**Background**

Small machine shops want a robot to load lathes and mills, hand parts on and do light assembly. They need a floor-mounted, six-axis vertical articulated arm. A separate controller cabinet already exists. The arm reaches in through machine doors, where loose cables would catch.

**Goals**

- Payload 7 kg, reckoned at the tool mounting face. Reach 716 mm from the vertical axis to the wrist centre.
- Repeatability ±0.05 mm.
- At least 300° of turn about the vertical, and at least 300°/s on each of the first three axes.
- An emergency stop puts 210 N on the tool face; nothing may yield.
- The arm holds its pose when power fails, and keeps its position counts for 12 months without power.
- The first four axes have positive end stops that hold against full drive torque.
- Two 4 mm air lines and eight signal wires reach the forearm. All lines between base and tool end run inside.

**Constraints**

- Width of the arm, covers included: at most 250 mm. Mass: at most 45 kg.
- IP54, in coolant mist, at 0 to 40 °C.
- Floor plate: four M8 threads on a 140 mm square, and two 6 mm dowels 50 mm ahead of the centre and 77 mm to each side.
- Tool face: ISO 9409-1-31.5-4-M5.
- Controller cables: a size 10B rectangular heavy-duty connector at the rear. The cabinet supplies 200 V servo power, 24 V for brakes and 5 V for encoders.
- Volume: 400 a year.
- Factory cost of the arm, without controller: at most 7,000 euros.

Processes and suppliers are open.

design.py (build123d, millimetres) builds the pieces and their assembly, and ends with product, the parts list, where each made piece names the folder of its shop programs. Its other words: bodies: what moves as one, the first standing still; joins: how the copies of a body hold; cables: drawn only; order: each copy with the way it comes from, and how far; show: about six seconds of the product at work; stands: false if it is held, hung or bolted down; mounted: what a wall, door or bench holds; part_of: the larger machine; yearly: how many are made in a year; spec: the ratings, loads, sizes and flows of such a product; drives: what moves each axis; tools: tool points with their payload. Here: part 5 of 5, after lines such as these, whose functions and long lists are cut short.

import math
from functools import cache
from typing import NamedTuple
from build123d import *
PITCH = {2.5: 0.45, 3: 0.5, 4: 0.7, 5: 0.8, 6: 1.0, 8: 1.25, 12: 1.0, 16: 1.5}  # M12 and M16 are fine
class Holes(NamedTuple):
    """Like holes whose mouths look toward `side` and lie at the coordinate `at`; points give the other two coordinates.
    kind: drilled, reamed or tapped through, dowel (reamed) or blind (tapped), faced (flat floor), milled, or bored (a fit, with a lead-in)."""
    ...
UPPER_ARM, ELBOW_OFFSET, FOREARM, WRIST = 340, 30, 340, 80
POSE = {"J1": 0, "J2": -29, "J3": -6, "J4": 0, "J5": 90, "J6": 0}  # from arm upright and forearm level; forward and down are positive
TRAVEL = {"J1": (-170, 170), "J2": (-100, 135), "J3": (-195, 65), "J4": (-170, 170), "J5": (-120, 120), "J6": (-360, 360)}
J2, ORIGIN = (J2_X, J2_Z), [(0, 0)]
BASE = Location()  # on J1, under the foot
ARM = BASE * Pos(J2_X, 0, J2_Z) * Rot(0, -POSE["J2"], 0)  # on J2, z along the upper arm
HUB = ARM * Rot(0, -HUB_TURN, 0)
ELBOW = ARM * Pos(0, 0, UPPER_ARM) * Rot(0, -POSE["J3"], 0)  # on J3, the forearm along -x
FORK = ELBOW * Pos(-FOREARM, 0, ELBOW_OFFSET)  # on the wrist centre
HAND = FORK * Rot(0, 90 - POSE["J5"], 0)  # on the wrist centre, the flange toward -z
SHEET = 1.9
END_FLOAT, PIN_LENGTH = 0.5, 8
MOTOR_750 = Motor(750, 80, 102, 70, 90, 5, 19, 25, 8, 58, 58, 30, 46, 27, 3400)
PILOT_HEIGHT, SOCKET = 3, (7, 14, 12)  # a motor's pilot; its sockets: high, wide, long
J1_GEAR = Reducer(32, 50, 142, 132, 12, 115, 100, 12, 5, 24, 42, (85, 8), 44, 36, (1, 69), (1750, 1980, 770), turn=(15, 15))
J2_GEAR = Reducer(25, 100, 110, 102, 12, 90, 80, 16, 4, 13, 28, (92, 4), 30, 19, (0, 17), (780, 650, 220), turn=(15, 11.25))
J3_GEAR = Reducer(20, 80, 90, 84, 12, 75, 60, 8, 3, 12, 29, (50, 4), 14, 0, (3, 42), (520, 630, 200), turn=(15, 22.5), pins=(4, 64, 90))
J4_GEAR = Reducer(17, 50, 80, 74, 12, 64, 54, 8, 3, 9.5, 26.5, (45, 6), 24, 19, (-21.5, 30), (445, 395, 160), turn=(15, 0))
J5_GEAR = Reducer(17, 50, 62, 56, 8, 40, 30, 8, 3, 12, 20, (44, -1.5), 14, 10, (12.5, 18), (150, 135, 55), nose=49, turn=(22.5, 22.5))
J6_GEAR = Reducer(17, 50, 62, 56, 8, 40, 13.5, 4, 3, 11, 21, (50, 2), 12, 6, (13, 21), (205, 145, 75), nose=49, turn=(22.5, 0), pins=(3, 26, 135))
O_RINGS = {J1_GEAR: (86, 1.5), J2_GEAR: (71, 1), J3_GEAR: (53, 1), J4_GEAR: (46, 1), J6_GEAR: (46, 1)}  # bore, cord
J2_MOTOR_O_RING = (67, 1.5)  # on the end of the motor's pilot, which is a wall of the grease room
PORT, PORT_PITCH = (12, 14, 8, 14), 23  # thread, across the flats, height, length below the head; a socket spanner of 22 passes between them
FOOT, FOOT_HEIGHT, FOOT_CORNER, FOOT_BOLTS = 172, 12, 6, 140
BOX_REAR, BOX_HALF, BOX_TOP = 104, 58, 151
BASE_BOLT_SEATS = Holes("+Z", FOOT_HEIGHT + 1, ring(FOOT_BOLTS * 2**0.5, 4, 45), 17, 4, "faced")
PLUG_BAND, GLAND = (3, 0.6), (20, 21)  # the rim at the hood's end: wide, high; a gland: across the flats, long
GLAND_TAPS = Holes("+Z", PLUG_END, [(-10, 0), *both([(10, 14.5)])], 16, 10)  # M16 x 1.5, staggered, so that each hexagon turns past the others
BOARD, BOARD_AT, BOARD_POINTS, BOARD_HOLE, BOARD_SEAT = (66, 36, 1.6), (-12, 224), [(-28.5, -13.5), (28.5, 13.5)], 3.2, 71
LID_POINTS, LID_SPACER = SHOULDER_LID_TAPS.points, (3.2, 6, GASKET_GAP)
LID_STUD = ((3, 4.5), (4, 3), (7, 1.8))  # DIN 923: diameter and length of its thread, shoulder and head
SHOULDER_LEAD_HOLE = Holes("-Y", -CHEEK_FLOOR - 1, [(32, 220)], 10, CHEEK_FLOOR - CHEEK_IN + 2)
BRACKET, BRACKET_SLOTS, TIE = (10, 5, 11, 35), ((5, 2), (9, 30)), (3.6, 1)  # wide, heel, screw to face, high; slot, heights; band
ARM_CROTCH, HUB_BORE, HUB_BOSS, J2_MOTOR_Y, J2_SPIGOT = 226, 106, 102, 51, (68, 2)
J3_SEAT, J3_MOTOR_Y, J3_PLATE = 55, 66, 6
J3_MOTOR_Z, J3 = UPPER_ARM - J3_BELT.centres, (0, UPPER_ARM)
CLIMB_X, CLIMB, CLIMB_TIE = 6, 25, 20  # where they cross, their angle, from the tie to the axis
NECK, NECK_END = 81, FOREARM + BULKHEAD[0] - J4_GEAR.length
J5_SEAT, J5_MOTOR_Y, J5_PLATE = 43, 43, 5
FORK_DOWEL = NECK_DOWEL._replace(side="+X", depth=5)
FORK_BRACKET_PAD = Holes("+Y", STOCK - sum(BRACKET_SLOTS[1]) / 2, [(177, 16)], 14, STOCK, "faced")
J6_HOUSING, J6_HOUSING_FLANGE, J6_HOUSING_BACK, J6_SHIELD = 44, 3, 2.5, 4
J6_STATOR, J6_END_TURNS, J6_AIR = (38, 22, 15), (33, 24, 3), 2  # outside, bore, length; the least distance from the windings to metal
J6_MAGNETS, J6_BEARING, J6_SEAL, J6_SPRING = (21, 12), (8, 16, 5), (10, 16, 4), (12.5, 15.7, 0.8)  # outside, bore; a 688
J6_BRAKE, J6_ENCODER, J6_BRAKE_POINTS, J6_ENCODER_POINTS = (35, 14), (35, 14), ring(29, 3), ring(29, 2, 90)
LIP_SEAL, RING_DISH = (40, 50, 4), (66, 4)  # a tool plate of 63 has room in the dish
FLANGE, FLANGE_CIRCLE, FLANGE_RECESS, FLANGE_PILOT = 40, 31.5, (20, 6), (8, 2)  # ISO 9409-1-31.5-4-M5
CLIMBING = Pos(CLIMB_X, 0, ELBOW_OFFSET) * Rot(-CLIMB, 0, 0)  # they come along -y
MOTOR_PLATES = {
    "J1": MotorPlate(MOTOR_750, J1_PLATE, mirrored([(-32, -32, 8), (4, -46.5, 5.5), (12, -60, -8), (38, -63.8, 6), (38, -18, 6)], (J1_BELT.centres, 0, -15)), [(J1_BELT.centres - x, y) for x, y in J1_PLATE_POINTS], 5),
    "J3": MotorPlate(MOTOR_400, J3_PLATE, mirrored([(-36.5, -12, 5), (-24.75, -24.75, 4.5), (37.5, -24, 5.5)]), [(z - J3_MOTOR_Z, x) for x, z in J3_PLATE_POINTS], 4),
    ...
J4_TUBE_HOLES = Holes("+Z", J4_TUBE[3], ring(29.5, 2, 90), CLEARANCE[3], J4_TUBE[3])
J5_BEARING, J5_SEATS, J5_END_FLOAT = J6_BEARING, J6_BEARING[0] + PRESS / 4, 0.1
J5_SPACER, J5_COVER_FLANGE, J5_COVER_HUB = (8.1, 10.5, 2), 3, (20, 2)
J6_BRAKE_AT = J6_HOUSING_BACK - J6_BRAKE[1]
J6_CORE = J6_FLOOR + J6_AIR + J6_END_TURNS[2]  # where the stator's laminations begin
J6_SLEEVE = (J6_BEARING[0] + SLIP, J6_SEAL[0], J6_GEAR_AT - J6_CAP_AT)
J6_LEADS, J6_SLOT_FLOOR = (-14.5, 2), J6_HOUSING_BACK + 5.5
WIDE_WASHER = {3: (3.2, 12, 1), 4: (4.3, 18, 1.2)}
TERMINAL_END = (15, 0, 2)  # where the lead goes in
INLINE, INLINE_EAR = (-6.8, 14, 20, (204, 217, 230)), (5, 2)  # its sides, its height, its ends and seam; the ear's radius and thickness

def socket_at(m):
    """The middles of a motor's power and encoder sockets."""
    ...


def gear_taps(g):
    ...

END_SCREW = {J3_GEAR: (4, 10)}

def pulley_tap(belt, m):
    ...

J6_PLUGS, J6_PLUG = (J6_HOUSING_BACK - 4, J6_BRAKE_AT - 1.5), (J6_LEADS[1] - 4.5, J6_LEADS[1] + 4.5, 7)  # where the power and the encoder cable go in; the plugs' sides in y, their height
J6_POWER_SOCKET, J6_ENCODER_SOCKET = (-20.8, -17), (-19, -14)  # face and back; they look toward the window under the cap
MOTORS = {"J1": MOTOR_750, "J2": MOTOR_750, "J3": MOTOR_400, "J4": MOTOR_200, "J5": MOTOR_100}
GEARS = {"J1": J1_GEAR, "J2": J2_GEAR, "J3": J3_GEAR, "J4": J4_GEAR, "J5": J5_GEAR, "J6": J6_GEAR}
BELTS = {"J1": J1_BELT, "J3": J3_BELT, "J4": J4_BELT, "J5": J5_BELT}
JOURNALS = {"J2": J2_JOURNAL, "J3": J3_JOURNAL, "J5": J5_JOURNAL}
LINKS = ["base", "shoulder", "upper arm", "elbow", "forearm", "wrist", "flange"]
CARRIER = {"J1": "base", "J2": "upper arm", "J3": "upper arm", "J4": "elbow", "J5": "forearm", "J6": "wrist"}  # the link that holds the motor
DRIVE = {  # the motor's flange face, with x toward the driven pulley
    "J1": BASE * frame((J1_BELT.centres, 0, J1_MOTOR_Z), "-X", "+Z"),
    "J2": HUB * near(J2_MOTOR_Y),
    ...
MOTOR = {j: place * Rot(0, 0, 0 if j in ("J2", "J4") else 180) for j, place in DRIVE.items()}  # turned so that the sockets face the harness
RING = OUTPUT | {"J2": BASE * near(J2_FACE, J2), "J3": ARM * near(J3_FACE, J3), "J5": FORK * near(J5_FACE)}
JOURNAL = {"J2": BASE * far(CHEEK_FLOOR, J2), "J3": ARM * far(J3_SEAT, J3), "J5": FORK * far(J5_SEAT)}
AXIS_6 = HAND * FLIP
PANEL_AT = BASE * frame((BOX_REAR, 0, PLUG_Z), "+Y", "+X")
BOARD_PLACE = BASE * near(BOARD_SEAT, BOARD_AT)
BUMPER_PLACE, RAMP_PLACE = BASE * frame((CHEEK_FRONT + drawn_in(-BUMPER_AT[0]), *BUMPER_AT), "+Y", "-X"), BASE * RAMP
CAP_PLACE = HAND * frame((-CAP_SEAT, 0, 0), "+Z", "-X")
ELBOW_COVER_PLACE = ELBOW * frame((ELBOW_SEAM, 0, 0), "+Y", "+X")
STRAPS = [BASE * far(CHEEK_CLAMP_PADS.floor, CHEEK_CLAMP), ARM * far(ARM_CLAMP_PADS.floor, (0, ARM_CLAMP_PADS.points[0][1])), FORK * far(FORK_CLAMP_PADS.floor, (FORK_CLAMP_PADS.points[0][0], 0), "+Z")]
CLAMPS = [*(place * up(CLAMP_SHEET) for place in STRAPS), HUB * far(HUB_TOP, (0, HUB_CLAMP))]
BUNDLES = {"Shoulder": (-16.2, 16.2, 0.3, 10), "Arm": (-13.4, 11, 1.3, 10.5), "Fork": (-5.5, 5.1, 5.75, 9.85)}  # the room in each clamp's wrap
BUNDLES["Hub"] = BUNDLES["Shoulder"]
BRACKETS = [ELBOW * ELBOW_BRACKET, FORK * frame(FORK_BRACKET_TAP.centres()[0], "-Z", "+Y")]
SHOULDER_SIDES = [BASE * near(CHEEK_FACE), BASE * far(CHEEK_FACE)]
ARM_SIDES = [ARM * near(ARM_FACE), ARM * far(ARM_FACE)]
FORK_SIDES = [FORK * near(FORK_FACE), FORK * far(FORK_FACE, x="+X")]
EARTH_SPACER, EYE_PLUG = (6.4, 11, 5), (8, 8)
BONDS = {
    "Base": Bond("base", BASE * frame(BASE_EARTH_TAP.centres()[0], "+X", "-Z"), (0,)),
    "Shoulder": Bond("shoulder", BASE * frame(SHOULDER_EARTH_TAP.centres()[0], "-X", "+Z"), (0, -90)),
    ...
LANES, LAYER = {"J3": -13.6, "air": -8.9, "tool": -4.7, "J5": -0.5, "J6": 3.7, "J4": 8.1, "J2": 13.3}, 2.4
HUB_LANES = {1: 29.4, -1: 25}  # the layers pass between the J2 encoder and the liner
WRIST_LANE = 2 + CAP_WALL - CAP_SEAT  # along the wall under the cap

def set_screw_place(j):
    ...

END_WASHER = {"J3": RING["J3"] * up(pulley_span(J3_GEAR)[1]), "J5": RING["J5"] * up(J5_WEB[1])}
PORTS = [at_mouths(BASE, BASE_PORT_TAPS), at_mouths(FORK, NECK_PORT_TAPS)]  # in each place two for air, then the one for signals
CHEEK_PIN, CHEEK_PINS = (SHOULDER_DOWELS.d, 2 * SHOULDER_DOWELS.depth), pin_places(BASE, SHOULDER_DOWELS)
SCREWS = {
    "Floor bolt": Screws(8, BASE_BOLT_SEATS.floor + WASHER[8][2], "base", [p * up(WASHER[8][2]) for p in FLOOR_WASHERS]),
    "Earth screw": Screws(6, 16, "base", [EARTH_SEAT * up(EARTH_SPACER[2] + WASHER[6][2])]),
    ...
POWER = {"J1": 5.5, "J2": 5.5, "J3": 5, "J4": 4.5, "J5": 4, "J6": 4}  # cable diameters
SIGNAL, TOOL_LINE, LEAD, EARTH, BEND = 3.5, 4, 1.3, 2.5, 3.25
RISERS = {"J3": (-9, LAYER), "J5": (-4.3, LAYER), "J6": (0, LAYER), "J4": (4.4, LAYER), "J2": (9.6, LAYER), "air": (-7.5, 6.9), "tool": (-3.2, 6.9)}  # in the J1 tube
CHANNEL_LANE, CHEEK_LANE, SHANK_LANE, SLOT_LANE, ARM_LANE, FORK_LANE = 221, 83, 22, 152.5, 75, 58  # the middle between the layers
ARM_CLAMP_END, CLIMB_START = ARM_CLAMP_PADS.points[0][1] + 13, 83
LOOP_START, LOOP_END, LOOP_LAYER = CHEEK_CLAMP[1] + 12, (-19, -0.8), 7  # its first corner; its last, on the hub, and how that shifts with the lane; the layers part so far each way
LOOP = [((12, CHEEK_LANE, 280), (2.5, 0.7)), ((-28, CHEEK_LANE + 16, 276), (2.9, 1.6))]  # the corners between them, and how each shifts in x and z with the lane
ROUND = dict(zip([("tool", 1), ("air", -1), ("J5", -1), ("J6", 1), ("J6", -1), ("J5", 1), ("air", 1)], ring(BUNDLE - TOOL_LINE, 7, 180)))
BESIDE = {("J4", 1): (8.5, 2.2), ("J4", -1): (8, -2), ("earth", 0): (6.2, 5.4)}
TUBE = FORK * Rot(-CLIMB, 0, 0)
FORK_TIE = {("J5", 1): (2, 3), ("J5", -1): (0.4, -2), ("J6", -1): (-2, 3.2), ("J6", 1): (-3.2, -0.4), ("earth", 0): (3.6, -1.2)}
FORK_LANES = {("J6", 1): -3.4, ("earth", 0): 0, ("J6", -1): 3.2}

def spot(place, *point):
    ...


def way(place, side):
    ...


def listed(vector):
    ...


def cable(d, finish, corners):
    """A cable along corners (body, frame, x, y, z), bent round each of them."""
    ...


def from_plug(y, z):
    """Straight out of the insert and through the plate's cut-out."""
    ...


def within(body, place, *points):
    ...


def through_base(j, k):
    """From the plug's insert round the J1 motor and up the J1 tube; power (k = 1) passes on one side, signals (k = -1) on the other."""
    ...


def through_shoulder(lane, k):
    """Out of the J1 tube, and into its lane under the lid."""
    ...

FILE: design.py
def through_j2(lane, k):
    """Up the far cheek and through its clamp, round the loop, through the clamp on the J2 axis, and down the journal into the hub."""
    x, o, w = LANES[lane], k * LAYER, HUB_LANES[k]
    y, loop = CHEEK_LANE + o, [(cx + dx * x, cy + k * LOOP_LAYER, cz + dz * x) for (cx, cy, cz), (dx, dz) in LOOP]
    path = within("shoulder", BASE, (x, y, CHANNEL_LANE - o), (x, y, LOOP_START), *loop) + within("upper arm", HUB, (x, y, LOOP_END[0] + LOOP_END[1] * x), (x, y, w))
    return path if lane == "J2" else path + within("upper arm", HUB, (x, 44.3 + 0.4 * o, w)) + within("upper arm", ARM, (x, SHANK_LANE + o, 52.5))


def up_the_arm(lane, k):
    """Under the J3 motor into the far cheek."""
    x, o = LANES[lane], k * LAYER
    return within("upper arm", ARM, (x, SHANK_LANE + o, SLOT_LANE - o), (x, ARM_LANE + o, SLOT_LANE - o))


def through_j3(x, o, u, w):
    """Out of the arm's clamp, through the J3 journal, and up to the elbow's tie."""
    return [("upper arm", ARM, x, ARM_LANE + o, ARM_CLAMP_END), ("upper arm", ELBOW * CLIMBING, u, CLIMB_START + w / 2, w), ("elbow", ELBOW * CLIMBING, u, CLIMB_TIE + 6, w)]


def through_j4(u, w):
    return within("elbow", ELBOW * CLIMBING, (u, -u, w), (-22, -u, w))[u == w == 0 :] + within("forearm", TUBE, (NECK_END - 13, -u, w))


def under_fork_tie(*name):
    x = FORK_BRACKET_PAD.points[0][0]
    return within("forearm", FORK, (x + 12, *FORK_TIE[name]), (x - 12, *FORK_TIE[name]))


def through_j5(name, x, z):
    """Through the fork's clamp and the J5 journal, and round the brake to the wrist's tie."""
    lane = FORK_LANES[name]
    return within("forearm", FORK, (70, FORK_LANE, lane), (-3, FORK_LANE, lane)) + within("wrist", HAND, (-3, 24, lane + 2), (x, 15.5, z))


def at_socket(j, k):
    """The middle of a motor's power or encoder socket, and the point where a cable leaves its top."""
    x, _, z = socket_at(MOTORS[j])[k < 0]
    return x, z, (CARRIER[j], MOTOR[j], x + SOCKET[0] / 2, 0, z)


def at_inline(lane, k, end):
    return [("upper arm", ARM, LANES[lane], ARM_LANE + k * LAYER, INLINE[3][end])]


def trunk(j, k):
    """The way of one motor's power (k = 1) or encoder (k = -1) cable from the plug, to the motor or to the connector in the arm."""
    if j == "J1":
        start = ("base", BASE, BOX_REAR + SHEET + 2, 0, 52 if k > 0 else 46)
        return [start, *[("base", BASE, 99, 0, 46)] * (k < 0), at_socket(j, k)[2]]
    path = through_base(j, k) + through_shoulder(j, k) + through_j2(j, k)
    if j not in ("J2", "J3"):
        return path + up_the_arm(j, k) + at_inline(j, k, 0)
    (r, deep, _), x, lane = at_socket(j, k), LANES[j], SHANK_LANE + k * LAYER
    if j == "J2":
        y = -deep - J2_MOTOR_Y
        return path + within("upper arm", HUB, *([(x, 48, HUB_LANES[k]), (24, y, 27)] if k > 0 else [(19.5, y, 21)]), (r, y, SOCKET[1] / 2))  # round the motor to the side of its socket
    y, z = -deep - J3_MOTOR_Y, J3_MOTOR_Z - r
    if k < 0:  # to the side of its socket, clear of the cables that go on
        return path + within("upper arm", ARM, (-17, lane, 85), (-21, y, 125), (-21, y, z), (-SOCKET[1] / 2, y, z))
    return path + within("upper arm", ARM, (x, lane, 85), (x, y, 112), (-4, y, 138), (-4, y, z - SOCKET[0] / 2))


def to_forearm(lane, k):
    """A cable that has been parted in the arm goes on in the layer that suits its place in the ring."""
    u, w = ROUND[lane, k]
    layer = (w > 1) - (w < -1)
    return at_inline(lane, layer, 2)[: lane != "air"] + through_j3(LANES[lane], layer * LAYER, u, w) + through_j4(u, w)


def branch(j, k):
    """On from the connector in the arm to the motor of J4, J5 or J6."""
    if j == "J4":
        (u, w), (_, _, top) = BESIDE[j, k], at_socket(j, k)
        turn = [("elbow", ELBOW * CLIMBING, u, 7.5 - k, w), *within("elbow", MOTOR[j], *[(top[2] + rise, 2 - 2 * k, top[4] - 3) for rise in (16.5 + 2.5 * k, 0)])]
        return at_inline(j, k, 2) + through_j3(LANES[j], k * LAYER, u, w) + turn
    path = to_forearm(j, k) + under_fork_tie(j, k)
    if j == "J5":
        _, deep, top = at_socket(j, k)
        return path + [("forearm", FORK, 142, -deep - J5_MOTOR_Y, 0), top]
    z = -J6_PLUGS[k < 0] - 0.3 * (k < 0)
    return path + within("forearm", FORK, (152, 6, -12 * k), (140, FORK_LANE, -8 * k)) + through_j5((j, k), WRIST_LANE, z) + [("wrist", HAND, WRIST_LANE, -J6_PLUG[0], z)]


def at_port(place, body, run):
    """Into the inner end of a port."""
    return [(body, place, 0, 0, -PORT[3] - run), (body, place, 0, 0, -PORT[3])]


def tool_lines():
    """Each air tube runs from port to port; the signal cable is parted in the arm."""
    lines = []
    for (lane, k), first, last in zip((("air", 1), ("air", -1), ("tool", 1)), *PORTS):
        x, y = RISERS[lane][0], k * RISERS[lane][1]
        path = at_port(first, "base", 16)[::-1] + within("base", BASE, *[(1, -7, 68)] * (k < 0), (x, y, 108 - 4 * k)) + through_shoulder(lane, k) + through_j2(lane, k) + up_the_arm(lane, k)
        if lane == "tool":
            lines.append(path + at_inline(lane, k, 0))
            path = []
        lines.append(path + to_forearm(lane, k)[: -1 if lane == "tool" else None] + at_port(last, "forearm", 22))
    return lines

def at_terminal(name, n, run):
    """Straight into a terminal of an earth stud."""
    bond = BONDS[name]
    return within(bond.body, bond.terminals()[n], (TERMINAL_END[0] + run, *TERMINAL_END[1:]), TERMINAL_END)


def earth_leads():
    """From the plug to the base and the shoulder, then from link to link."""
    x, (u, w), between = LANES["tool"], BESIDE["earth", 0], -sum(J6_PLUGS) / 2
    return [
        [*from_plug(-15.5, 46.5), ("base", BASE, 72, -41, 36), *at_terminal("Base", 0, 30)],
        through_base("earth", 1) + at_terminal("Shoulder", 0, 11),
        at_terminal("Shoulder", 1, 8)[::-1] + within("shoulder", BASE, (22, 20, 229), (x, 28, 229), (x, 44, CHANNEL_LANE + LAYER)) + through_j2("tool", -1)
        + up_the_arm("tool", -1)[:1] + within("upper arm", ARM, (x, 60, SLOT_LANE + LAYER)) + at_terminal("Arm", 0, 14),
        at_terminal("Arm", 1, 9)[::-1] + through_j3(12, 3.4, u, w) + within("elbow", ELBOW * CLIMBING, (u + 1, -14, w)) + at_terminal("Elbow", 0, 11),
        at_terminal("Elbow", 1, 9)[::-1] + within("elbow", ELBOW, (16, -20, ELBOW_OFFSET), (16, 0, ELBOW_OFFSET)) + through_j4(0, 0) + under_fork_tie("earth", 0) + at_terminal("Fork", 0, 10),
        at_terminal("Fork", 1, 8)[::-1] + within("forearm", FORK, (102, 53, -17), (84, 53, 0)) + through_j5(("earth", 0), WRIST_LANE, between)
        + within("wrist", HAND, (WRIST_LANE + 4, -9.5, between)) + at_terminal("Wrist", 0, 8.6),
    ]


BOARD_SOCKET = (23, -13.5, BOARD[2] + 6)
LEAD_X, LEAD_Z = SHOULDER_LEAD_HOLE.points[0]
BATTERY_WAY = through_base("battery", -1) + [("shoulder", BASE, 0, -8, LEAD_Z), ("shoulder", BASE, LEAD_X, -42, LEAD_Z), ("shoulder", BASE, LEAD_X, -92, LEAD_Z),
                                             ("shoulder", BOARD_PLACE, *BOARD_SOCKET[:2], 92 - BOARD_SEAT), ("shoulder", BOARD_PLACE, *BOARD_SOCKET)]
BATTERY_PAIR = [[(body, Pos(k * 0.55 * LEAD, k * 0.4 * LEAD, k * 0.55 * LEAD) * place, *point) for body, place, *point in BATTERY_WAY] for k in (-1, 1)]
STATOR_LEADS = [within("wrist", AXIS_6, (J6_POWER_SOCKET[1], y, J6_SLOT_FLOOR - 1.5), (-12.7, y, J6_SLOT_FLOOR - 1.5), (-12.7, y, J6_CORE - J6_END_TURNS[2])) for y in (J6_LEADS[1] + 1.1 * k * LEAD for k in (-1, 0, 1))]
BRAKE_LEADS = [within("wrist", AXIS_6, (-J6_BRAKE[0] / 2, y, J6_HOUSING_BACK - 8), (-19, y, J6_HOUSING_BACK - 4.5), (-19, y, J6_HOUSING_BACK)) for y in (0, J6_LEADS[1])]


def harness():
    drives = [cable(POWER[j] if k > 0 else SIGNAL, "#e0701a plastic" if k > 0 else "#2e8b47 plastic", run(j, k))
              for run, axes in ((trunk, POWER), (branch, ("J4", "J5", "J6"))) for k in (1, -1) for j in axes]
    return [*drives, *[cable(TOOL_LINE, f"{colour} plastic", corners) for colour, corners in zip(("blue", "blue", "grey", "grey"), tool_lines())],
            *[cable(LEAD, f"{colour} plastic", corners) for colour, corners in zip(("red", "black", "red", "white", "blue", "yellow", "yellow"), BATTERY_PAIR + STATOR_LEADS + BRAKE_LEADS)],
            *[cable(EARTH, "#9acd32 plastic", corners) for corners in earth_leads()]]


# ---------------------------------------------------------------- the product

WHITE = "#eeeeec paint"


def made(material, finish):
    return {"material": material, "finish": finish}


def male(d, length):
    return {"threads": [{"male": True, "d": d, "pitch": PITCH[d], "from": [0, 0, 0], "to": [0, 0, -length]}]}


def bought(name, finish, grams, material="steel", threads=()):
    spec = {"bought": name, "finish": finish, "material": material, "grams": round(grams, 1)}
    taps = [{"male": False, "d": h.d, "pitch": PITCH[h.d], "from": a, "to": b} for h in threads for a, b in zip(h.centres(), h.centres(h.depth))]
    return spec | ({"threads": taps} if taps else {})


MADE = {
    **dict.fromkeys(["Base", "Shoulder", "Shoulder cheek", "Upper arm", "Elbow housing", "Forearm neck", "Forearm fork", "Wrist body"], made("aluminium A356", WHITE)),
    **dict.fromkeys(["Shoulder cover", "Cheek cover", "Arm cover", "Elbow cover", "Fork cover"], made("ABS", "#eeeeec plastic")),
    **dict.fromkeys(["Connector gasket", "Shoulder gasket", "Arm gasket", "Elbow gasket", "Fork gasket", "Cap gasket", "Lid gasket"], made("foam", "#d4d4d2 foam")),
    **dict.fromkeys(["Connector plate", "Shoulder lid"], made("steel DC01", WHITE)),
    **dict.fromkeys(["Bottom plate", "Cable clamp", "Clamp strap", "Cable bracket", "Hub bracket"], made("steel DC01", "zinc steel")),
    **dict.fromkeys([*(f"{j} motor plate" for j in BELTS), "J5 bearing cover", "J6 motor housing", "J6 shield", "J6 bearing cap"], made("aluminium 6061-T6", "aluminium")),
    **dict.fromkeys([*(f"{j} journal" for j in JOURNALS), "J5 input shaft", "J6 shaft", "J1 stop ring", "J3 stop block", "J4 stop ring"], made("steel C45", "blackened steel")),
    **dict.fromkeys(["J1 stop dog", "J4 stop dog"], made("alloy steel 42CrMo4", "blackened steel")),
    **dict.fromkeys(["J3 stop buffer", "J4 stop buffer"], made("aluminium 1050-H14", "aluminium")),
    "J1 stop buffer": made("aluminium 6061-T4", "aluminium"),
    **dict.fromkeys(["J1 cable tube", "J4 cable tube", *(f"{j} liner" for j in JOURNALS)], made("acetal (POM)", "white plastic")),
    "Wrist ring": made("aluminium 6061-T6", WHITE),
    "Wrist cap": made("ABS", "black plastic"),
    "Tool flange": made("stainless steel 303", "stainless steel"),
    "Bumper": made("rubber NBR", "black rubber"),
    "Rear bumper": made("rubber NBR", "#e58a24 rubber"),
    "Battery board": made("FR4", "green plastic"),
    "Ramp bumper": made("rubber NBR", "black rubber"),
}


def output_name(j):
    return f"{j} flexspline" if GEARS[j].nose else f"{j} circular spline"


def bought_pieces():
    pieces = {name: {"bought": f"{'ISO7380' if s.button else 'ISO4762'} M{s.size:g}x{s.length}", "finish": "stainless steel" if name in ("Earth screw", "Neck screw") or "bond" in name or s.button else "blackened steel"} for name, s in SCREWS.items()}
    # The floor bolts go 14 into the steel floor of the cell; they are drawn only down to it
    pieces["Floor bolt"] = bought("socket cap screw M8 x 25, class 12.9, zinc flake coated", "zinc steel", 15) | {"hosted": True} | male(8, SCREWS["Floor bolt"].length)
    for j, m in MOTORS.items():
        name = (f"AC servo motor {m.watts} W 200 V, short type for robots, 3000 rpm rated and 6000 at most, {m.frame} frame, shaft {m.shaft} x {m.shaft_length} with oil seal, "
                "thermal protector, 24 V spring brake and 17-bit absolute encoder")
        shaft_tap = [Holes("+Z", m.shaft_length, ORIGIN, 5, 12)] * (m is MOTOR_750)
        for part, finish, share, taps in (("stator", "black paint", 0.55, ()), ("rotor", "steel", 0.2, shaft_tap), ("brake", "dark grey paint", 0.2, ()), ("encoder", "#b3261e plastic", 0.05, ())):
            pieces[f"{j} {part}"] = bought(name, finish, share * m.grams, threads=taps)
    inputs = dict.fromkeys(("J1", "J3", "J4"), "input shaft on two ball bearings") | {"J2": f"wave generator bored {J2_GEAR.bore} with keyway",
              "J5": f"open back, wave generator bored {J5_GEAR.bore} with a flat, hub bored {J5_BEARING[1]} for a pilot bearing", "J6": f"open back, wave generator bored {J6_GEAR.bore} with a flat"}
    for j, g in GEARS.items():
        kind = "flat cup" if g.nose else "hollow hat" if j in ("J1", "J4") else "hat"
        name = f"strain wave reducer size {g.size}, ratio {g.ratio}, {kind} unit with crossed roller bearing and lip seals, {inputs[j]}"
        pieces[f"{j} reducer ring"] = bought(name, "steel", g.grams[0], threads=[Holes("+Z", g.length + g.boss[1], J4_TUBE_HOLES.points, 3, 6)] * (g is J4_GEAR))
        pieces[output_name(j)] = bought(name, "blackened steel", g.grams[1], threads=[gear_taps(g)])
        pieces[f"{j} wave generator"] = bought(name, "steel", g.grams[2], threads=[Holes("+Z", g.shaft_ends[1], ORIGIN, *END_SCREW[g])] if g in END_SCREW else ())
        if g in O_RINGS:
            pieces[f"{j} O-ring"] = {"bought": "ORING {}x{}".format(*O_RINGS[g]), "material": "rubber NBR"}
    for (j, belt), grams in zip(BELTS.items(), (34, 13, 18, 20)):
        m, pitch = MOTORS[j], belt.form.pitch
        pieces[f"{j} belt"] = bought(f"timing belt HTD {belt.length}-{pitch}M-{belt.width}", "black rubber", belt.length * belt.width * pitch * 0.0008, "rubber CR")
        pieces[f"{j} motor pulley"] = bought(f"timing pulley HTD {pitch}M, {belt.driver} teeth, bore {m.shaft} with keyway", "aluminium", belt.width * 1.6 + 8, "aluminium", [pulley_tap(belt, m)])
        bore = f"{J5_BEARING[0]} with a flat, recessed on both sides" if j == "J5" else f"{GEARS[j].shaft} with keyway"
        pieces[f"{j} pulley"] = bought(f"timing pulley HTD {pitch}M, {belt.driven} teeth, without rims, bore {bore}", "aluminium", grams, "aluminium")
        pieces[f"{j} set screw"] = {"bought": "ISO4026 M3x4"}
        pieces[f"{j} plate washer"] = {"bought": f"ISO7089 M{MOTOR_PLATES[j].screw}"}
    for j, number, grams in (("J2", 6817, 270), ("J3", 6811, 83), ("J5", 6806, 24)):
        for part, share in (("inner", 0.4), ("outer", 0.6)):
            pieces[f"{j} bearing {part} ring"] = bought("sealed ball bearing {}-2RS, {} x {} x {}".format(number, *JOURNALS[j].bearing), "steel", share * grams)
    for j, size in (("J3", 4), ("J5", 3)):
        pieces[f"{j} end washer"] = bought("wide washer {} x {} x {}".format(*WIDE_WASHER[size]), "zinc steel", 0.006 * WIDE_WASHER[size][1] ** 2 * WIDE_WASHER[size][2])
    motor, brake_name, encoder_name = "frameless servo motor 100 W 200 V, 38 x 21, with thermal protector", "spring-applied brake 24 V 6 W, 0.32 N m, with flying leads", "absolute encoder kit 5 V, 17 bit, multi-turn"
    power = "keyed motor connector, 6 contacts 250 V 5 A, socket with latching angled plug"
    plug = "modular heavy-duty connector size 10B, with earth, two modules of 12 contacts 250 V 10 A and one of 25 contacts 50 V 4 A"
    inline, tie = "latching crimp connector, 18 contacts 250 V 5 A and 26 signal contacts, with a mounting ear", "cable tie {} wide".format(TIE[0])
    return pieces | {
        "J6 stator": bought(motor, "copper", 95), "J6 rotor": bought(motor, "steel", 28),
        "J6 brake": bought(brake_name, "dark grey paint", 75, threads=[Holes("-Z", J6_BRAKE_AT, J6_ENCODER_POINTS, 2.5, 6)]), "J6 brake disc": bought(brake_name, "steel", 8),
        "J6 encoder": bought(encoder_name, "#b3261e plastic", 25, "plastic"), "J6 encoder disc": bought(encoder_name, "steel", 5),
        "J6 power socket": bought(power, "black plastic", 1, "plastic"), "J6 power plug": bought(power, "black plastic", 3, "plastic"), "J6 encoder plug": bought(encoder_name, "black plastic", 2, "plastic"),
        **{f"{place} bearing {part} ring": bought("sealed ball bearing 688-2RS, {} x {} x {}".format(*J6_BEARING), "steel", grams) for place in ("J5 input", "J6") for part, grams in (("inner", 1.6), ("outer", 2.4))},
        "J5 pulley spacer": bought("spacer {} x {} x {}".format(*J5_SPACER), "steel", 0.6), "J6 seal sleeve": bought("hardened and ground sleeve {:.0f} x {} x {}".format(*J6_SLEEVE), "steel", 1.8),
        "J6 wave washer": bought("wave washer {} x {}, 1.5 high when free and {} as fitted, 15 N".format(*J6_SPRING), "blackened steel", 0.1, "spring steel"),  # drawn flat
        "J6 shaft seal": bought("rotary lip seal {} x {} x {}".format(*J6_SEAL), "black rubber", 1, "rubber FKM"),
        "J2 motor O-ring": {"bought": "ORING {}x{}".format(*J2_MOTOR_O_RING), "material": "rubber NBR"},
        "Lip seal": bought("rotary lip seal {} x {} x {}".format(*LIP_SEAL), "black rubber", 5, "rubber NBR"),
        "Plug housing": bought(plug, "#a9acb1 paint", 150, "aluminium"), "Plug insert": bought(plug, "grey plastic", 110, "plastic"),
        "Plug hood": bought(plug, "#73757b paint", 230, "aluminium", [GLAND_TAPS]), "Plug seal": bought(plug, "black rubber", 8, "rubber NBR"),
        "Plug gland": bought(f"cable gland M16 x 1.5, {GLAND[0]} across the flats, for cables of 6 to 10", "nickel", 22, "brass") | male(GLAND_TAPS.d, 8),
        "Forearm socket": bought(inline, "black plastic", 9, "plastic"), "Forearm plug": bought(inline, "grey plastic", 8, "plastic"),
        "Air union": bought("push-in bulkhead union for 4 mm tube, M12 x 1, with sealing ring and blanking plug", "nickel", 12, "brass") | male(PORT[0], PORT[3] - 2),
        "Signal socket": bought("circular panel socket M12 x 1, 8 contacts 30 V 2 A, with sealing ring and cap", "nickel", 12, "brass") | male(PORT[0], PORT[3] - 2),
        "Lid stud": bought("slotted shoulder screw DIN 923 M{}, shoulder {} x {}".format(LID_STUD[0][0], *LID_STUD[1]), "stainless steel", 1) | male(*LID_STUD[0]), "Hub clinch nut": {"bought": "CLINCH M3"},
        "Neck dowel": {"bought": f"ISO2338 {FORK_DOWEL.d}x{2 * FORK_DOWEL.depth}"}, "Eye plug": {"bought": "ISO4026 M{}x{}".format(*EYE_PLUG), "finish": "stainless steel"},
        **{f"{place} tie": bought(tie, "black plastic", 0.6, "nylon") for place in ("Elbow", "Fork", "Wrist")},
        "Floor washer": {"bought": "ISO7089 M8"}, "Earth washer": {"bought": "ISO7089 M6"}, "Earth spacer": bought("spacer {} x {} x {}".format(*EARTH_SPACER), "zinc steel", 2.5),
        "Lid spacer": bought("spacer {} x {} x {}".format(*LID_SPACER), "stainless steel", 0.2), "Clinch nut": {"bought": "CLINCH M4"}, "Cheek dowel": {"bought": "ISO2338 {}x{}".format(*CHEEK_PIN)},
        **{name: bought(f"diamond locating pin {d} x {length}, hardened and ground, with a press-in shank p6", "steel", 0.005 * d**2 * length)
           for name, (d, length) in {"Cheek diamond pin": CHEEK_PIN, **{f"{j} drive pin": (g.pins[0], PIN_LENGTH) for j, g in GEARS.items() if g.pins}}.items()},
        "Ring terminal": bought("crimp ring terminal M4, 1.5 mm2", "nickel", 0.8, "copper"), "Toothed washer": bought("serrated lock washer DIN 6798 A, M4", "stainless steel", 0.2),
        "Cable tie": bought("cable tie 3.6 wide, in a bonded mount 13 x 13", "black plastic", 1.2, "nylon"),
        **{f"{link} cable wrap": bought("rubber tape 10 wide, wrapped round the cables", "black rubber", 2, "rubber EPDM") for link in BUNDLES},
    }


COUNTS = {name: len(s.places) for name, s in SCREWS.items()} | {f"{j} plate washer": 4 for j in BELTS} | {"Floor washer": 4, "Clinch nut": 4, "Lid spacer": 4, "Plug gland": 3, "Air union": 4} | dict.fromkeys(
    ["Shoulder gasket", "Arm gasket", "Arm cover", "Fork gasket", "Fork cover", "J6 bearing inner ring", "J6 bearing outer ring",
     "J3 drive pin", "J6 drive pin", "Cable tie", "Signal socket", "Lid stud", "Hub clinch nut",
     "J1 stop buffer", "J3 stop buffer", "J4 stop buffer", "J5 input bearing inner ring", "J5 input bearing outer ring"], 2)


def of(*names):
    """All copies of these pieces; a name with a number is one copy."""
    return [copy for name in names for copy in ([name] if name[-1].isdigit() else [f"{name}-{k + 1}" for k in range(COUNTS.get(name, 1))])]


def motor_case(j):
    return [f"{j} stator", f"{j} brake", f"{j} encoder"]


def belt_drive(j):
    return [*motor_case(j), f"{j} motor plate", f"{j} plate washer", f"{j} belt"]


def bond_parts(name):
    """The copies on one earth stud: its terminals, then its toothed washer."""
    k = list(BONDS).index(name)
    before = sum(len(bond.turns) for bond in list(BONDS.values())[:k])
    return [*(f"Ring terminal-{before + n + 1}" for n in range(len(BONDS[name].turns))), f"Toothed washer-{k + 1}"]


def pivot(j):
    return [f"{j} journal", f"{j} liner", f"{j} bearing inner ring"]


BASE_PORTS, NECK_PORTS = ["Air union-1", "Air union-2", "Signal socket-1"], ["Air union-3", "Air union-4", "Signal socket-2"]
BODIES = {
    "base": ["Base", "Floor washer", "Earth washer", "Earth spacer", "Bottom plate", "Connector gasket", "Connector plate", "Clinch nut", "Plug housing", "Plug insert", "Plug seal", "Plug hood", "Plug gland",
             "J1 reducer ring", "J1 stop ring", *belt_drive("J1"), *bond_parts("Base"), "Cable tie", *BASE_PORTS],
    "shoulder": ["Shoulder", "Shoulder cheek", "Cheek dowel", "Cheek diamond pin", "J1 circular spline", "J1 O-ring", "J1 cable tube", "Shoulder lid", "Bumper", "Ramp bumper", "Rear bumper", "Battery board", "Shoulder gasket", "Shoulder cover", "Cheek cover",
                 "Cable clamp-1", "Clamp strap-1", "Shoulder cable wrap", "Lid gasket", "Lid spacer", "Lid stud", "J1 stop dog", "J1 stop buffer", *bond_parts("Shoulder"), "J2 reducer ring", *pivot("J2")],
    "upper arm": ["Upper arm", "Arm gasket", "Arm cover", "Cable clamp-2", "Clamp strap-2", "Arm cable wrap", "Hub bracket", "Hub clinch nut", "Cable clamp-4", "Hub cable wrap", "Forearm socket", "Forearm plug", *bond_parts("Arm"),
                  "J2 circular spline", "J2 O-ring", "J2 motor O-ring", *motor_case("J2"), "J2 bearing outer ring", "J3 reducer ring", "J3 stop block", *belt_drive("J3"), *pivot("J3")],
    "elbow": ["Elbow housing", "J3 drive pin", "Elbow gasket", "Elbow cover", "Eye plug", "Cable bracket-1", "Elbow tie", *bond_parts("Elbow"),
              "J3 circular spline", "J3 O-ring", "J3 bearing outer ring", "J3 stop buffer", "J4 circular spline", "J4 O-ring", "J4 stop dog", "J4 stop buffer", *belt_drive("J4")],
    "forearm": ["Forearm neck", "Neck dowel", "Forearm fork", "Fork gasket", "Fork cover", "Cable clamp-3", "Clamp strap-3", "Fork cable wrap", "Cable bracket-2", "Fork tie", *bond_parts("Fork"), *NECK_PORTS,
                "J4 reducer ring", "J4 stop ring", "J4 cable tube", "J5 reducer ring", "J5 bearing cover", "J5 input bearing outer ring-2", *belt_drive("J5"), *pivot("J5")],
    "wrist": ["Wrist body", "Cap gasket", "Wrist cap", "Wrist ring", "Lip seal", "Wrist tie", *bond_parts("Wrist"), "J5 flexspline", "J5 bearing outer ring", "J5 input bearing outer ring-1",
              "J6 motor housing", "J6 shield", "J6 bearing cap", "J6 shaft seal", "J6 wave washer", *motor_case("J6"), "J6 power socket", "J6 power plug", "J6 encoder plug", "J6 bearing outer ring", "J6 reducer ring", "J6 O-ring"],
    "flange": ["Tool flange", "J6 drive pin", "J6 flexspline"],
    **{f"{j} input": [f"{j} wave generator", f"{j} pulley", *[f"{j} end washer"] * (j in END_WASHER), *["J5 input shaft", "J5 input bearing inner ring", "J5 pulley spacer"] * (j == "J5")] for j in BELTS},
    **{f"{j} rotor": [f"{j} rotor", f"{j} motor pulley", f"{j} set screw"] for j in BELTS},
    "J2 rotor": ["J2 rotor", "J2 wave generator"],
    "J6 rotor": ["J6 shaft", "J6 rotor", "J6 bearing inner ring", "J6 seal sleeve", "J6 brake disc", "J6 encoder disc", "J6 wave generator"],
}

AXES = {"J1": (BASE, "+Z"), "J2": (ARM, "-Y"), "J3": (ELBOW, "-Y"), "J4": (FORK, "-X"), "J5": (FORK, "-Y"), "J6": (HAND, "-Z")}
INPUT_TURNS = {"J1": J1_GEAR.ratio + 1, "J2": J2_GEAR.ratio, "J3": J3_GEAR.ratio + 1, "J4": -J4_GEAR.ratio, "J5": -J5_GEAR.ratio, "J6": -J6_GEAR.ratio}
# Rated and peak N m, degrees a second: the lesser of the motor through its gearing at 75% and the reducer's limit.
# An emergency stop at full reach asks about 270, 120 and 27 N m of J2, J3 and J5; their reducers bear 369, 165 and 48 for such moments.
RATINGS = {"J1": (140, 280, 335), "J2": (140, 204, 355), "J3": (60, 96, 335), "J4": (29, 44, 480), "J5": (14, 23, 450), "J6": (9, 23, 705)}


def hinge(name, carrier, moves, place, j):
    return {"name": name, "type": "hinge", "on": carrier, "moves": moves, "at": listed(place.position), "axis": listed(way(*AXES[j]))}


def mechanism():
    joints, couples = [], []
    for j, link, following in zip(AXES, LINKS, LINKS[1:]):
        joints.append(hinge(j, link, following, RING[j], j) | {"range": [end - POSE[j] for end in TRAVEL[j]]})
        first = f"{j} input" if j in BELTS else f"{j} rotor"
        joints.append(hinge(first, CARRIER[j], first, RING[j], j))
        slow = output_name(j) if j not in ("J2", "J4") else f"{j} reducer ring"
        couples.append({"follows": first, "drive": j, "ratio": INPUT_TURNS[j], "between": of(f"{j} wave generator", slow), "unit": True})
        if j in BELTS:
            joints.append(hinge(f"{j} rotor", CARRIER[j], f"{j} rotor", DRIVE[j], j))
            couples.append({"follows": f"{j} rotor", "drive": first, "between": of(f"{j} motor pulley", f"{j} pulley"), "belt": f"{j} belt-1"})
    return {"joints": joints, "couples": couples}


def put(names, place=None, side="+Z", travel=40):
    names = [names] if isinstance(names, str) else names
    copies = names if names[0][0] == "@" else of(*names)
    return {"put": copies} | ({"from": listed(way(place, side)), "travel": travel} if place else {})


def drive_in(*names, travel=40):
    """The steps that drive these screws, one for each way they point."""
    steps = {}
    for name in names:
        for copy, place in zip(of(name), SCREWS[name].places):
            steps.setdefault(tuple(listed(way(place, "+Z"))), []).append(copy)
    return [{"put": copies, "from": list(toward), "travel": travel} for toward, copies in steps.items()]


def group(name, *steps):
    return {"group": name, "steps": list(steps)}


def gear_unit(j):
    return [f"{j} reducer ring", output_name(j), f"{j} wave generator"]


def bearing(name, k):
    return [f"{name} bearing {part} ring-{k}" for part in ("inner", "outer")]


def gear_steps(j):
    """A belt-driven reducer gets its O-ring and its pulley on the bench; that of J5 also its input shaft."""
    steps = [put(gear_unit(j)), *[put(f"{j} O-ring", RING[j], "-Z")] * (GEARS[j] in O_RINGS)]
    if j == "J5":
        spindle = group("J5 spindle", put("J5 input shaft"), put("J5 wave generator", RING[j]), put(bearing("J5 input", 1), RING[j], "-Z"), put(bearing("J5 input", 2), RING[j]))
        steps = [put(gear_unit(j)[:2]), spindle, put("@J5 spindle", RING[j]), put("J5 bearing cover", RING[j]), put("J5 pulley spacer", RING[j])]
    steps.append(put(f"{j} pulley", RING[j], "-Z" if j == "J4" else "+Z"))
    return steps + ([put(f"{j} end washer", RING[j]), *drive_in(f"{j} end screw")] if j in END_WASHER else [])


def motor_steps(j, side, travel):
    """The motor gets its pulley, plate and belt on the bench. As it goes in, the belt slides onto the rimless pulley.
    A spring gauge on the motor then pulls the belt tight while the plate's screws are driven."""
    pulley, mount = [put(f"{j} motor pulley", DRIVE[j]), put(f"{j} set screw", set_screw_place(j), travel=40)], [put(f"{j} motor plate", DRIVE[j]), *drive_in(f"{j} motor screw", travel=130)]
    belt = {"put": of(f"{j} belt"), "in_place": "wound"}  # it is hung over the pulley's rim
    return [group(f"{j} motor", put([*motor_case(j), f"{j} rotor"]), *(mount + pulley if j == "J5" else pulley + mount), belt),
            put(f"@{j} motor", DRIVE[j], side, travel), put(f"{j} plate washer", DRIVE[j], side, travel), *drive_in(f"{j} plate screw", travel=travel)]


def pivot_steps(j):
    """The liner and the bearing's inner ring are pressed on the bench; the outer ring slides into its link."""
    return [put(f"{j} liner", JOURNAL[j]), put([f"{j} bearing inner ring", f"{j} bearing outer ring"], JOURNAL[j], "-Z")]


def journal_in(j):
    return [group(f"{j} pivot", put(f"{j} journal"), *pivot_steps(j)), put(f"@{j} pivot", JOURNAL[j], travel=60), *drive_in(f"{j} journal screw")]


def covers_on(places, gaskets, covers):
    return [step for place, a, b in zip(places, gaskets, covers) for step in (put(a, place), put(b, place))]


def bond_on(name, travel=40):
    return [*(put(copy, BONDS[name].place, travel=travel) for copy in bond_parts(name)), *drive_in(f"{name} bond screw", travel=travel)]


def tied(*names):
    return [{"put": of(name), "in_place": "tied"} for name in names]


def clamp_on(link):
    k = list(BUNDLES).index(link)
    strap = [put(f"Clamp strap-{k + 1}", CLAMPS[k])] * (k < len(STRAPS))
    return [*strap, {"put": of(f"{link} cable wrap"), "in_place": "wound"}, put(f"Cable clamp-{k + 1}", CLAMPS[k]), *drive_in(f"{link} clamp screw")]


# Each cable is plugged to its motor and threaded from there, with its bare crimp contacts first; these then click into the connector in the arm or into the plug's insert.
# The J3 motor is plugged before it goes in. The forearm's cables part at the connector in the arm, its air tubes at their unions.
# Screws go in with thread locker, which also seals those in through holes; only those of the covers and the earth studs go in dry.
# The bottom plate, the cheek, the J3 stop block, the neck, the J5 bearing cover, the J6 bearing cap and the wrist ring are bedded on liquid gasket. Neither compound is drawn
ORDER = [
    put("Base"),
    group("J1 gear", *gear_steps("J1")), put("@J1 gear", BASE, travel=80), put("J1 stop ring", BASE), *drive_in("J1 ring screw", "J1 stop screw"), *motor_steps("J1", "-Z", 170),
    put("J1 cable tube", BASE, travel=100), put("Shoulder", BASE, travel=60), *drive_in("J1 output screw"), put(BASE_PORTS, BASE, "+Y"), *bond_on("Base"), *bond_on("Shoulder"),
    group("J1 dog", put("J1 stop dog"), put("J1 stop buffer-1", BASE, "+X"), put("J1 stop buffer-2", BASE, "-X")), put("@J1 dog", BASE),
    put("Lid stud", BASE), put("Bumper", BUMPER_PLACE), put("Ramp bumper", RAMP_PLACE), *drive_in("Bumper screw"),
    group("J2 gear", put(gear_unit("J2")[:2]), put("J2 O-ring", RING["J2"], "-Z")), put("@J2 gear", RING["J2"], travel=60), *drive_in("J2 ring screw"),
    put("Upper arm", BASE, "+Y", 200), *drive_in("J2 output screw", travel=140), put("J2 motor O-ring", BASE, "+Y", 140),
    group("J2 motor", put([*motor_case("J2"), "J2 rotor"]), put("J2 wave generator", DRIVE["J2"]), *drive_in("J2 end screw")),
    put("@J2 motor", BASE, "+Y", 170), *drive_in("J2 motor screw", travel=140),
    group("elbow", put("Elbow housing"), put("J3 drive pin", ELBOW, "-Y"), put("J3 stop buffer", ELBOW, "+Y"), put("J4 stop dog", ELBOW, "-X"), put("J4 stop buffer", ELBOW, "-X")), put("@elbow", ARM, travel=160),
    group("J3 gear", *gear_steps("J3")), put("@J3 gear", RING["J3"], travel=60), *drive_in("J3 ring screw"), *drive_in("J3 output screw", travel=130),
    put("J3 stop block", ARM, "+Y"), *drive_in("J3 stop screw"), *journal_in("J3"), *motor_steps("J3", "+Z", 140),
    group("J6 drive", put("J6 motor housing"), put("J6 wave washer", AXIS_6, travel=50), put("J6 stator", AXIS_6),
          group("J6 spindle", put("J6 shaft"), put("J6 rotor", AXIS_6, travel=50), put(bearing("J6", 1), AXIS_6, "-Z")), put("@J6 spindle", AXIS_6, travel=70), put("J6 shield", AXIS_6),
          put(bearing("J6", 2), AXIS_6), put("J6 seal sleeve", AXIS_6),  # the press bears on the shaft's rear end, which is still free
          group("J6 cap", put("J6 bearing cap"), put("J6 shaft seal", AXIS_6)), put("@J6 cap", AXIS_6), *drive_in("J6 cap screw"),
          put("J6 power socket", AXIS_6, "-Z"), put(["J6 brake", "J6 brake disc"], AXIS_6, "-Z"), *drive_in("J6 brake screw"),
          put(["J6 encoder", "J6 encoder disc"], AXIS_6, "-Z"), *drive_in("J6 encoder screw"), put("J6 wave generator", AXIS_6), put("J6 O-ring", AXIS_6), put(gear_unit("J6")[:2], AXIS_6)),
    group("forearm", put("Forearm fork"), put("Neck dowel", FORK, "+X"), put("Wrist body", FORK, "-X", 100),
          group("J5 gear", *gear_steps("J5")), put("@J5 gear", RING["J5"], travel=50), *drive_in("J5 ring screw"), *drive_in("J5 output screw", travel=100), *journal_in("J5"), *motor_steps("J5", "+Z", 120),
          put("@J6 drive", AXIS_6, travel=100), *drive_in("J6 ring screw"), group("flange", put("Tool flange"), put("J6 drive pin", HAND)), put("@flange", AXIS_6), *drive_in("Flange screw"),
          group("wrist seal", put("Wrist ring"), put("Lip seal", AXIS_6)), put("@wrist seal", AXIS_6), *drive_in("Wrist ring screw"),
          put(["J6 power plug", "J6 encoder plug"], HAND, "-X"), *bond_on("Wrist"), *tied("Wrist tie"),
          put("Cable bracket-2", BRACKETS[1], travel=80), *drive_in("Fork bracket screw", travel=80), *bond_on("Fork"), *tied("Fork tie"),
          group("neck", put("Forearm neck"), put(NECK_PORTS, FORK, "+Y"),
                group("J4 gear", *gear_steps("J4"), put("J4 cable tube", RING["J4"], travel=80), *drive_in("J4 tube screw")), put("@J4 gear", FORK, "+X"),
                put("J4 stop ring", FORK, "+X"), *drive_in("J4 ring screw")),
          put("@neck", FORK, "+X"), *drive_in("Neck screw", travel=60)),
    put("@forearm", FORK, "-X", 90), *drive_in("J4 output screw", travel=110), *motor_steps("J4", "-Z", 110),
    put("Cable bracket-1", BRACKETS[0], travel=80), *drive_in("Elbow bracket screw", travel=80), *bond_on("Elbow", 80), *tied("Elbow tie"),
    put(["Forearm socket", "Forearm plug"], ARM, "+Y"), *drive_in("Socket screw"), *bond_on("Arm"),
    # The harness is led down the arm and out of the hub while this is still open. The cheek is slid over its loose ends, which then go in at the cheek's window,
    # along the open cable way and down the J1 tube, with the arm swung forward. Only then are the clamps closed, with the J2 loop between them, and the lid put on.
    *clamp_on("Fork"), *clamp_on("Arm"),
    group("hub bracket", put("Hub bracket"), put("Hub clinch nut", HUB, "-Y", 20)), put("@hub bracket", HUB, "+Y", 60), *drive_in("Hub bracket screw", travel=60),
    group("cheek", put("Shoulder cheek"), put("J2 journal", JOURNAL["J2"], travel=60), *pivot_steps("J2")),
    put(["Cheek dowel", "Cheek diamond pin"], BASE, "+Y"), put("@cheek", BASE, "+Y", 60), *drive_in("Cheek screw"), *drive_in("J2 journal screw"),
    *clamp_on("Hub"), *clamp_on("Shoulder"), *tied("Cable tie"),
    group("lid", put("Shoulder lid"), put("Lid gasket", BASE, "-Z"), put("Lid spacer", BASE, "-Z")), put("@lid", BASE, "+X", 110), *drive_in("Lid screw"),
    put("Rear bumper", BASE), *drive_in("Rear bumper screw"),
    put("Battery board", BOARD_PLACE), *drive_in("Board screw"),
    put("Connector gasket", PANEL_AT),
    group("panel", put("Connector plate"), put("Clinch nut", PANEL_AT, "-Z")), put("@panel", PANEL_AT), *drive_in("Panel screw"),
    put(["Plug housing", "Plug insert", "Plug seal"], PANEL_AT), *drive_in("Plug screw"), put("Plug hood", PANEL_AT), *[put(copy, PANEL_AT) for copy in of("Plug gland")],
    put("Bottom plate", BASE, "-Z"), *drive_in("Bottom screw"),
    *covers_on(SHOULDER_SIDES, of("Shoulder gasket"), of("Shoulder cover", "Cheek cover")), *drive_in("Shoulder cover screw", "Shoulder cover top screw"),
    *covers_on(ARM_SIDES, of("Arm gasket"), of("Arm cover")), *drive_in("Arm cover screw"),
    *covers_on([ELBOW_COVER_PLACE], of("Elbow gasket"), of("Elbow cover")), *drive_in("Elbow cover top screw", "Elbow cover screw", "Blanking screw"), put("Eye plug", ELBOW),
    *covers_on(FORK_SIDES, of("Fork gasket"), of("Fork cover")), *drive_in("Fork cover screw"), *covers_on([CAP_PLACE], of("Cap gasket"), of("Wrist cap")), *drive_in("Wrist cap screw"),
    put("Earth washer", BASE, travel=20), put("Earth spacer", BASE, travel=20), *drive_in("Earth screw", travel=25),
    *[{"put": [copy], "path": [[0, 0, 30], [0, math.copysign(80, y), 0]]} for name in ("Floor washer", "Floor bolt") for copy, (_, y) in zip(of(name), BASE_BOLT_SEATS.points)],
]

JOINS = [
    *[[f"{j} pulley-1", f"{j} wave generator-1", "glue"] for j in ("J1", "J4")],
    *[[f"{j} {part}-1", f"{j} journal-1", "press"] for j in JOURNALS for part in ("bearing inner ring", "liner")],
    *[[f"{j} liner-1", f"{j} journal-1", "snap"] for j in JOURNALS if JOURNALS[j].barbed],
    *[[copy, "J6 shaft-1", "press"] for copy in of("J6 bearing inner ring")],
    *[[copy, "J5 input shaft-1", "press"] for copy in of("J5 input bearing inner ring")],
    *[[copy, f"{sheet}-1", "press"] for nut, sheet in (("Clinch nut", "Connector plate"), ("Hub clinch nut", "Hub bracket")) for copy in of(nut)],
    *[[copy, f"{seat}-1", "glue"] for j, seat in (("J1", "J1 stop dog"), ("J3", "Elbow housing"), ("J4", "Elbow housing")) for copy in of(f"{j} stop buffer")],
    *[[copy, f"{link}-1", "press"] for pin, link in (("Cheek dowel", "Shoulder"), ("Cheek diamond pin", "Shoulder"), ("J3 drive pin", "Elbow housing"), ("Neck dowel", "Forearm fork"), ("J6 drive pin", "Tool flange")) for copy in of(pin)],
    *[[copy, "Base-1", "glue"] for copy in of("Cable tie")],
    *[[f"{place} tie-1", copy, "tie"] for place, copy in (("Elbow", "Cable bracket-1"), ("Fork", "Cable bracket-2"), ("Wrist", "Wrist body-1"))],
    ["J6 stator-1", "J6 motor housing-1", "glue"], ["J6 rotor-1", "J6 shaft-1", "glue"], ["J6 encoder disc-1", "J6 shaft-1", "glue"],
    ["J6 wave generator-1", "J6 shaft-1", "glue"], ["Lip seal-1", "Wrist ring-1", "press"], ["J6 shaft seal-1", "J6 bearing cap-1", "press"], ["J6 seal sleeve-1", "J6 shaft-1", "glue"],
    ["J6 power socket-1", "J6 motor housing-1", "glue"], ["J5 wave generator-1", "J5 input shaft-1", "glue"], ["Lid gasket-1", "Shoulder lid-1", "glue"],
]

PICK, PLACE = {"J1": -60, "J2": 74, "J3": 21, "J4": 0, "J5": -60, "J6": -180}, {"J1": 110, "J2": 60, "J3": 10, "J4": 90, "J5": -30, "J6": 180}
LIFTED = {"J2": 35, "J3": -10, "J5": -25}

product = {
    "name": "Six-axis industrial robot arm, 7 kg payload",
    "yearly": 400,
    "pieces": {name: {"folder": name.lower().replace(" ", "_"), **spec} for name, spec in MADE.items()} | bought_pieces(),
    "bodies": {body: of(*names, *[name for name, s in SCREWS.items() if s.body == body]) for body, names in BODIES.items()},
    "joins": JOINS,
    **mechanism(),
    "drives": [{"joint": j, "by": of(f"{j} stator", f"{j} rotor"), "rated": rated, "peak": peak, "speed": speed, "brake": True} for j, (rated, peak, speed) in RATINGS.items()],
    "tools": [{"on": "Tool flange-1", "at": listed(spot(AXIS_6, 0, 0, WRIST)), "payload_kg": 7}],
    # All rails come from the separate controller through the size 10B plug, in three cables of 10 mm: two for power, one for signals.
    #   Motor power: a servo drive for each axis, three phases of 200 V. J1, J2: 4.7 A, 15 A for 3 s, 0.75 mm2; J3: 2.8 A, 9 A peak, 0.5 mm2;
    #     J4: 1.6 A, 5 A peak, 0.3 mm2; J5, J6: 1.1 A, 3.5 A peak, 0.25 mm2. The orange cable of each axis carries it to the motor's power socket.
    #   Brakes: 24 V, 0.3 to 0.5 A each, from the drive's brake output, on a pair in the same orange cable. Without it they close.
    #   Encoders: 5 V, 0.1 A each, from the drives' encoder supply, with a serial pair and a battery pair, in the green cable of each axis.
    #   The plug: 18 phases and 6 brake feeds fill the two 10 A modules. The signal module takes 12 data wires, and two contacts each for the common 5 V, 0 V, brake return and screen: 20 of 25.
    #   Earth: from the plug's earth contact green-yellow leads of 1.5 mm2 run to studs in the base and the shoulder, and on from stud to stud to every link. They pass no other connector.
    #   Battery: 3.6 V, 0.2 mA while power is off (2.4 Ah: 16 months), from the battery board by the red and the black lead to the plug's insert, where they are spliced to the six battery pairs.
    #   The J6 power cable ends in a plug on the motor's own socket; three short leads join that to the frameless stator, and two yellow ones to the brake.
    #   Tool: two blue air tubes (6 bar) and a grey cable of eight wires (24 V, 1 A, from the user's outputs) join the ports on the base with those on the forearm's neck.
    #   Stop buttons and guard are two-channel inputs of the controller; they cut the drives' torque and the 24 V of the brakes. The arm has no fan.
    # The cables are clamped or tied on both sides of each joint. Between these places they are loose cores with slack, in a braided sleeve; they are drawn round, and taut but for the loop at J2
    "cables": harness(),
    "order": ORDER,
    "show": [{"move": PICK | LIFTED, "seconds": 1.2}, {"move": PICK, "seconds": 0.7}, {"move": LIFTED, "seconds": 0.7}, {"move": PLACE | LIFTED, "seconds": 1.6},
             {"move": PLACE, "seconds": 0.7}, {"move": dict.fromkeys(AXES, 0), "seconds": 1.5}],
    # For lifting, an M8 eye bolt takes the place of the plug in the elbow; at J2 = -10, J3 = 20 and J5 = 90 it stands over the centre of mass.
    "stands": False,
    "mounted": of("Base"),
    "part_of": "robot cell",
    "spec": {"grams": 40000,
             "volts": 200, "ip": 54, "mates": [["Tool flange-1", f"PCD {FLANGE_CIRCLE}"], ["Base-1", f"holes {FOOT_BOLTS}"]],
             "loads": [{"on": "Tool flange-1", "newtons": 210, "way": [0, 0, -1], "at": listed(spot(AXIS_6, 0, 0, WRIST))}]},  # the payload at 3 g, in an emergency stop
}
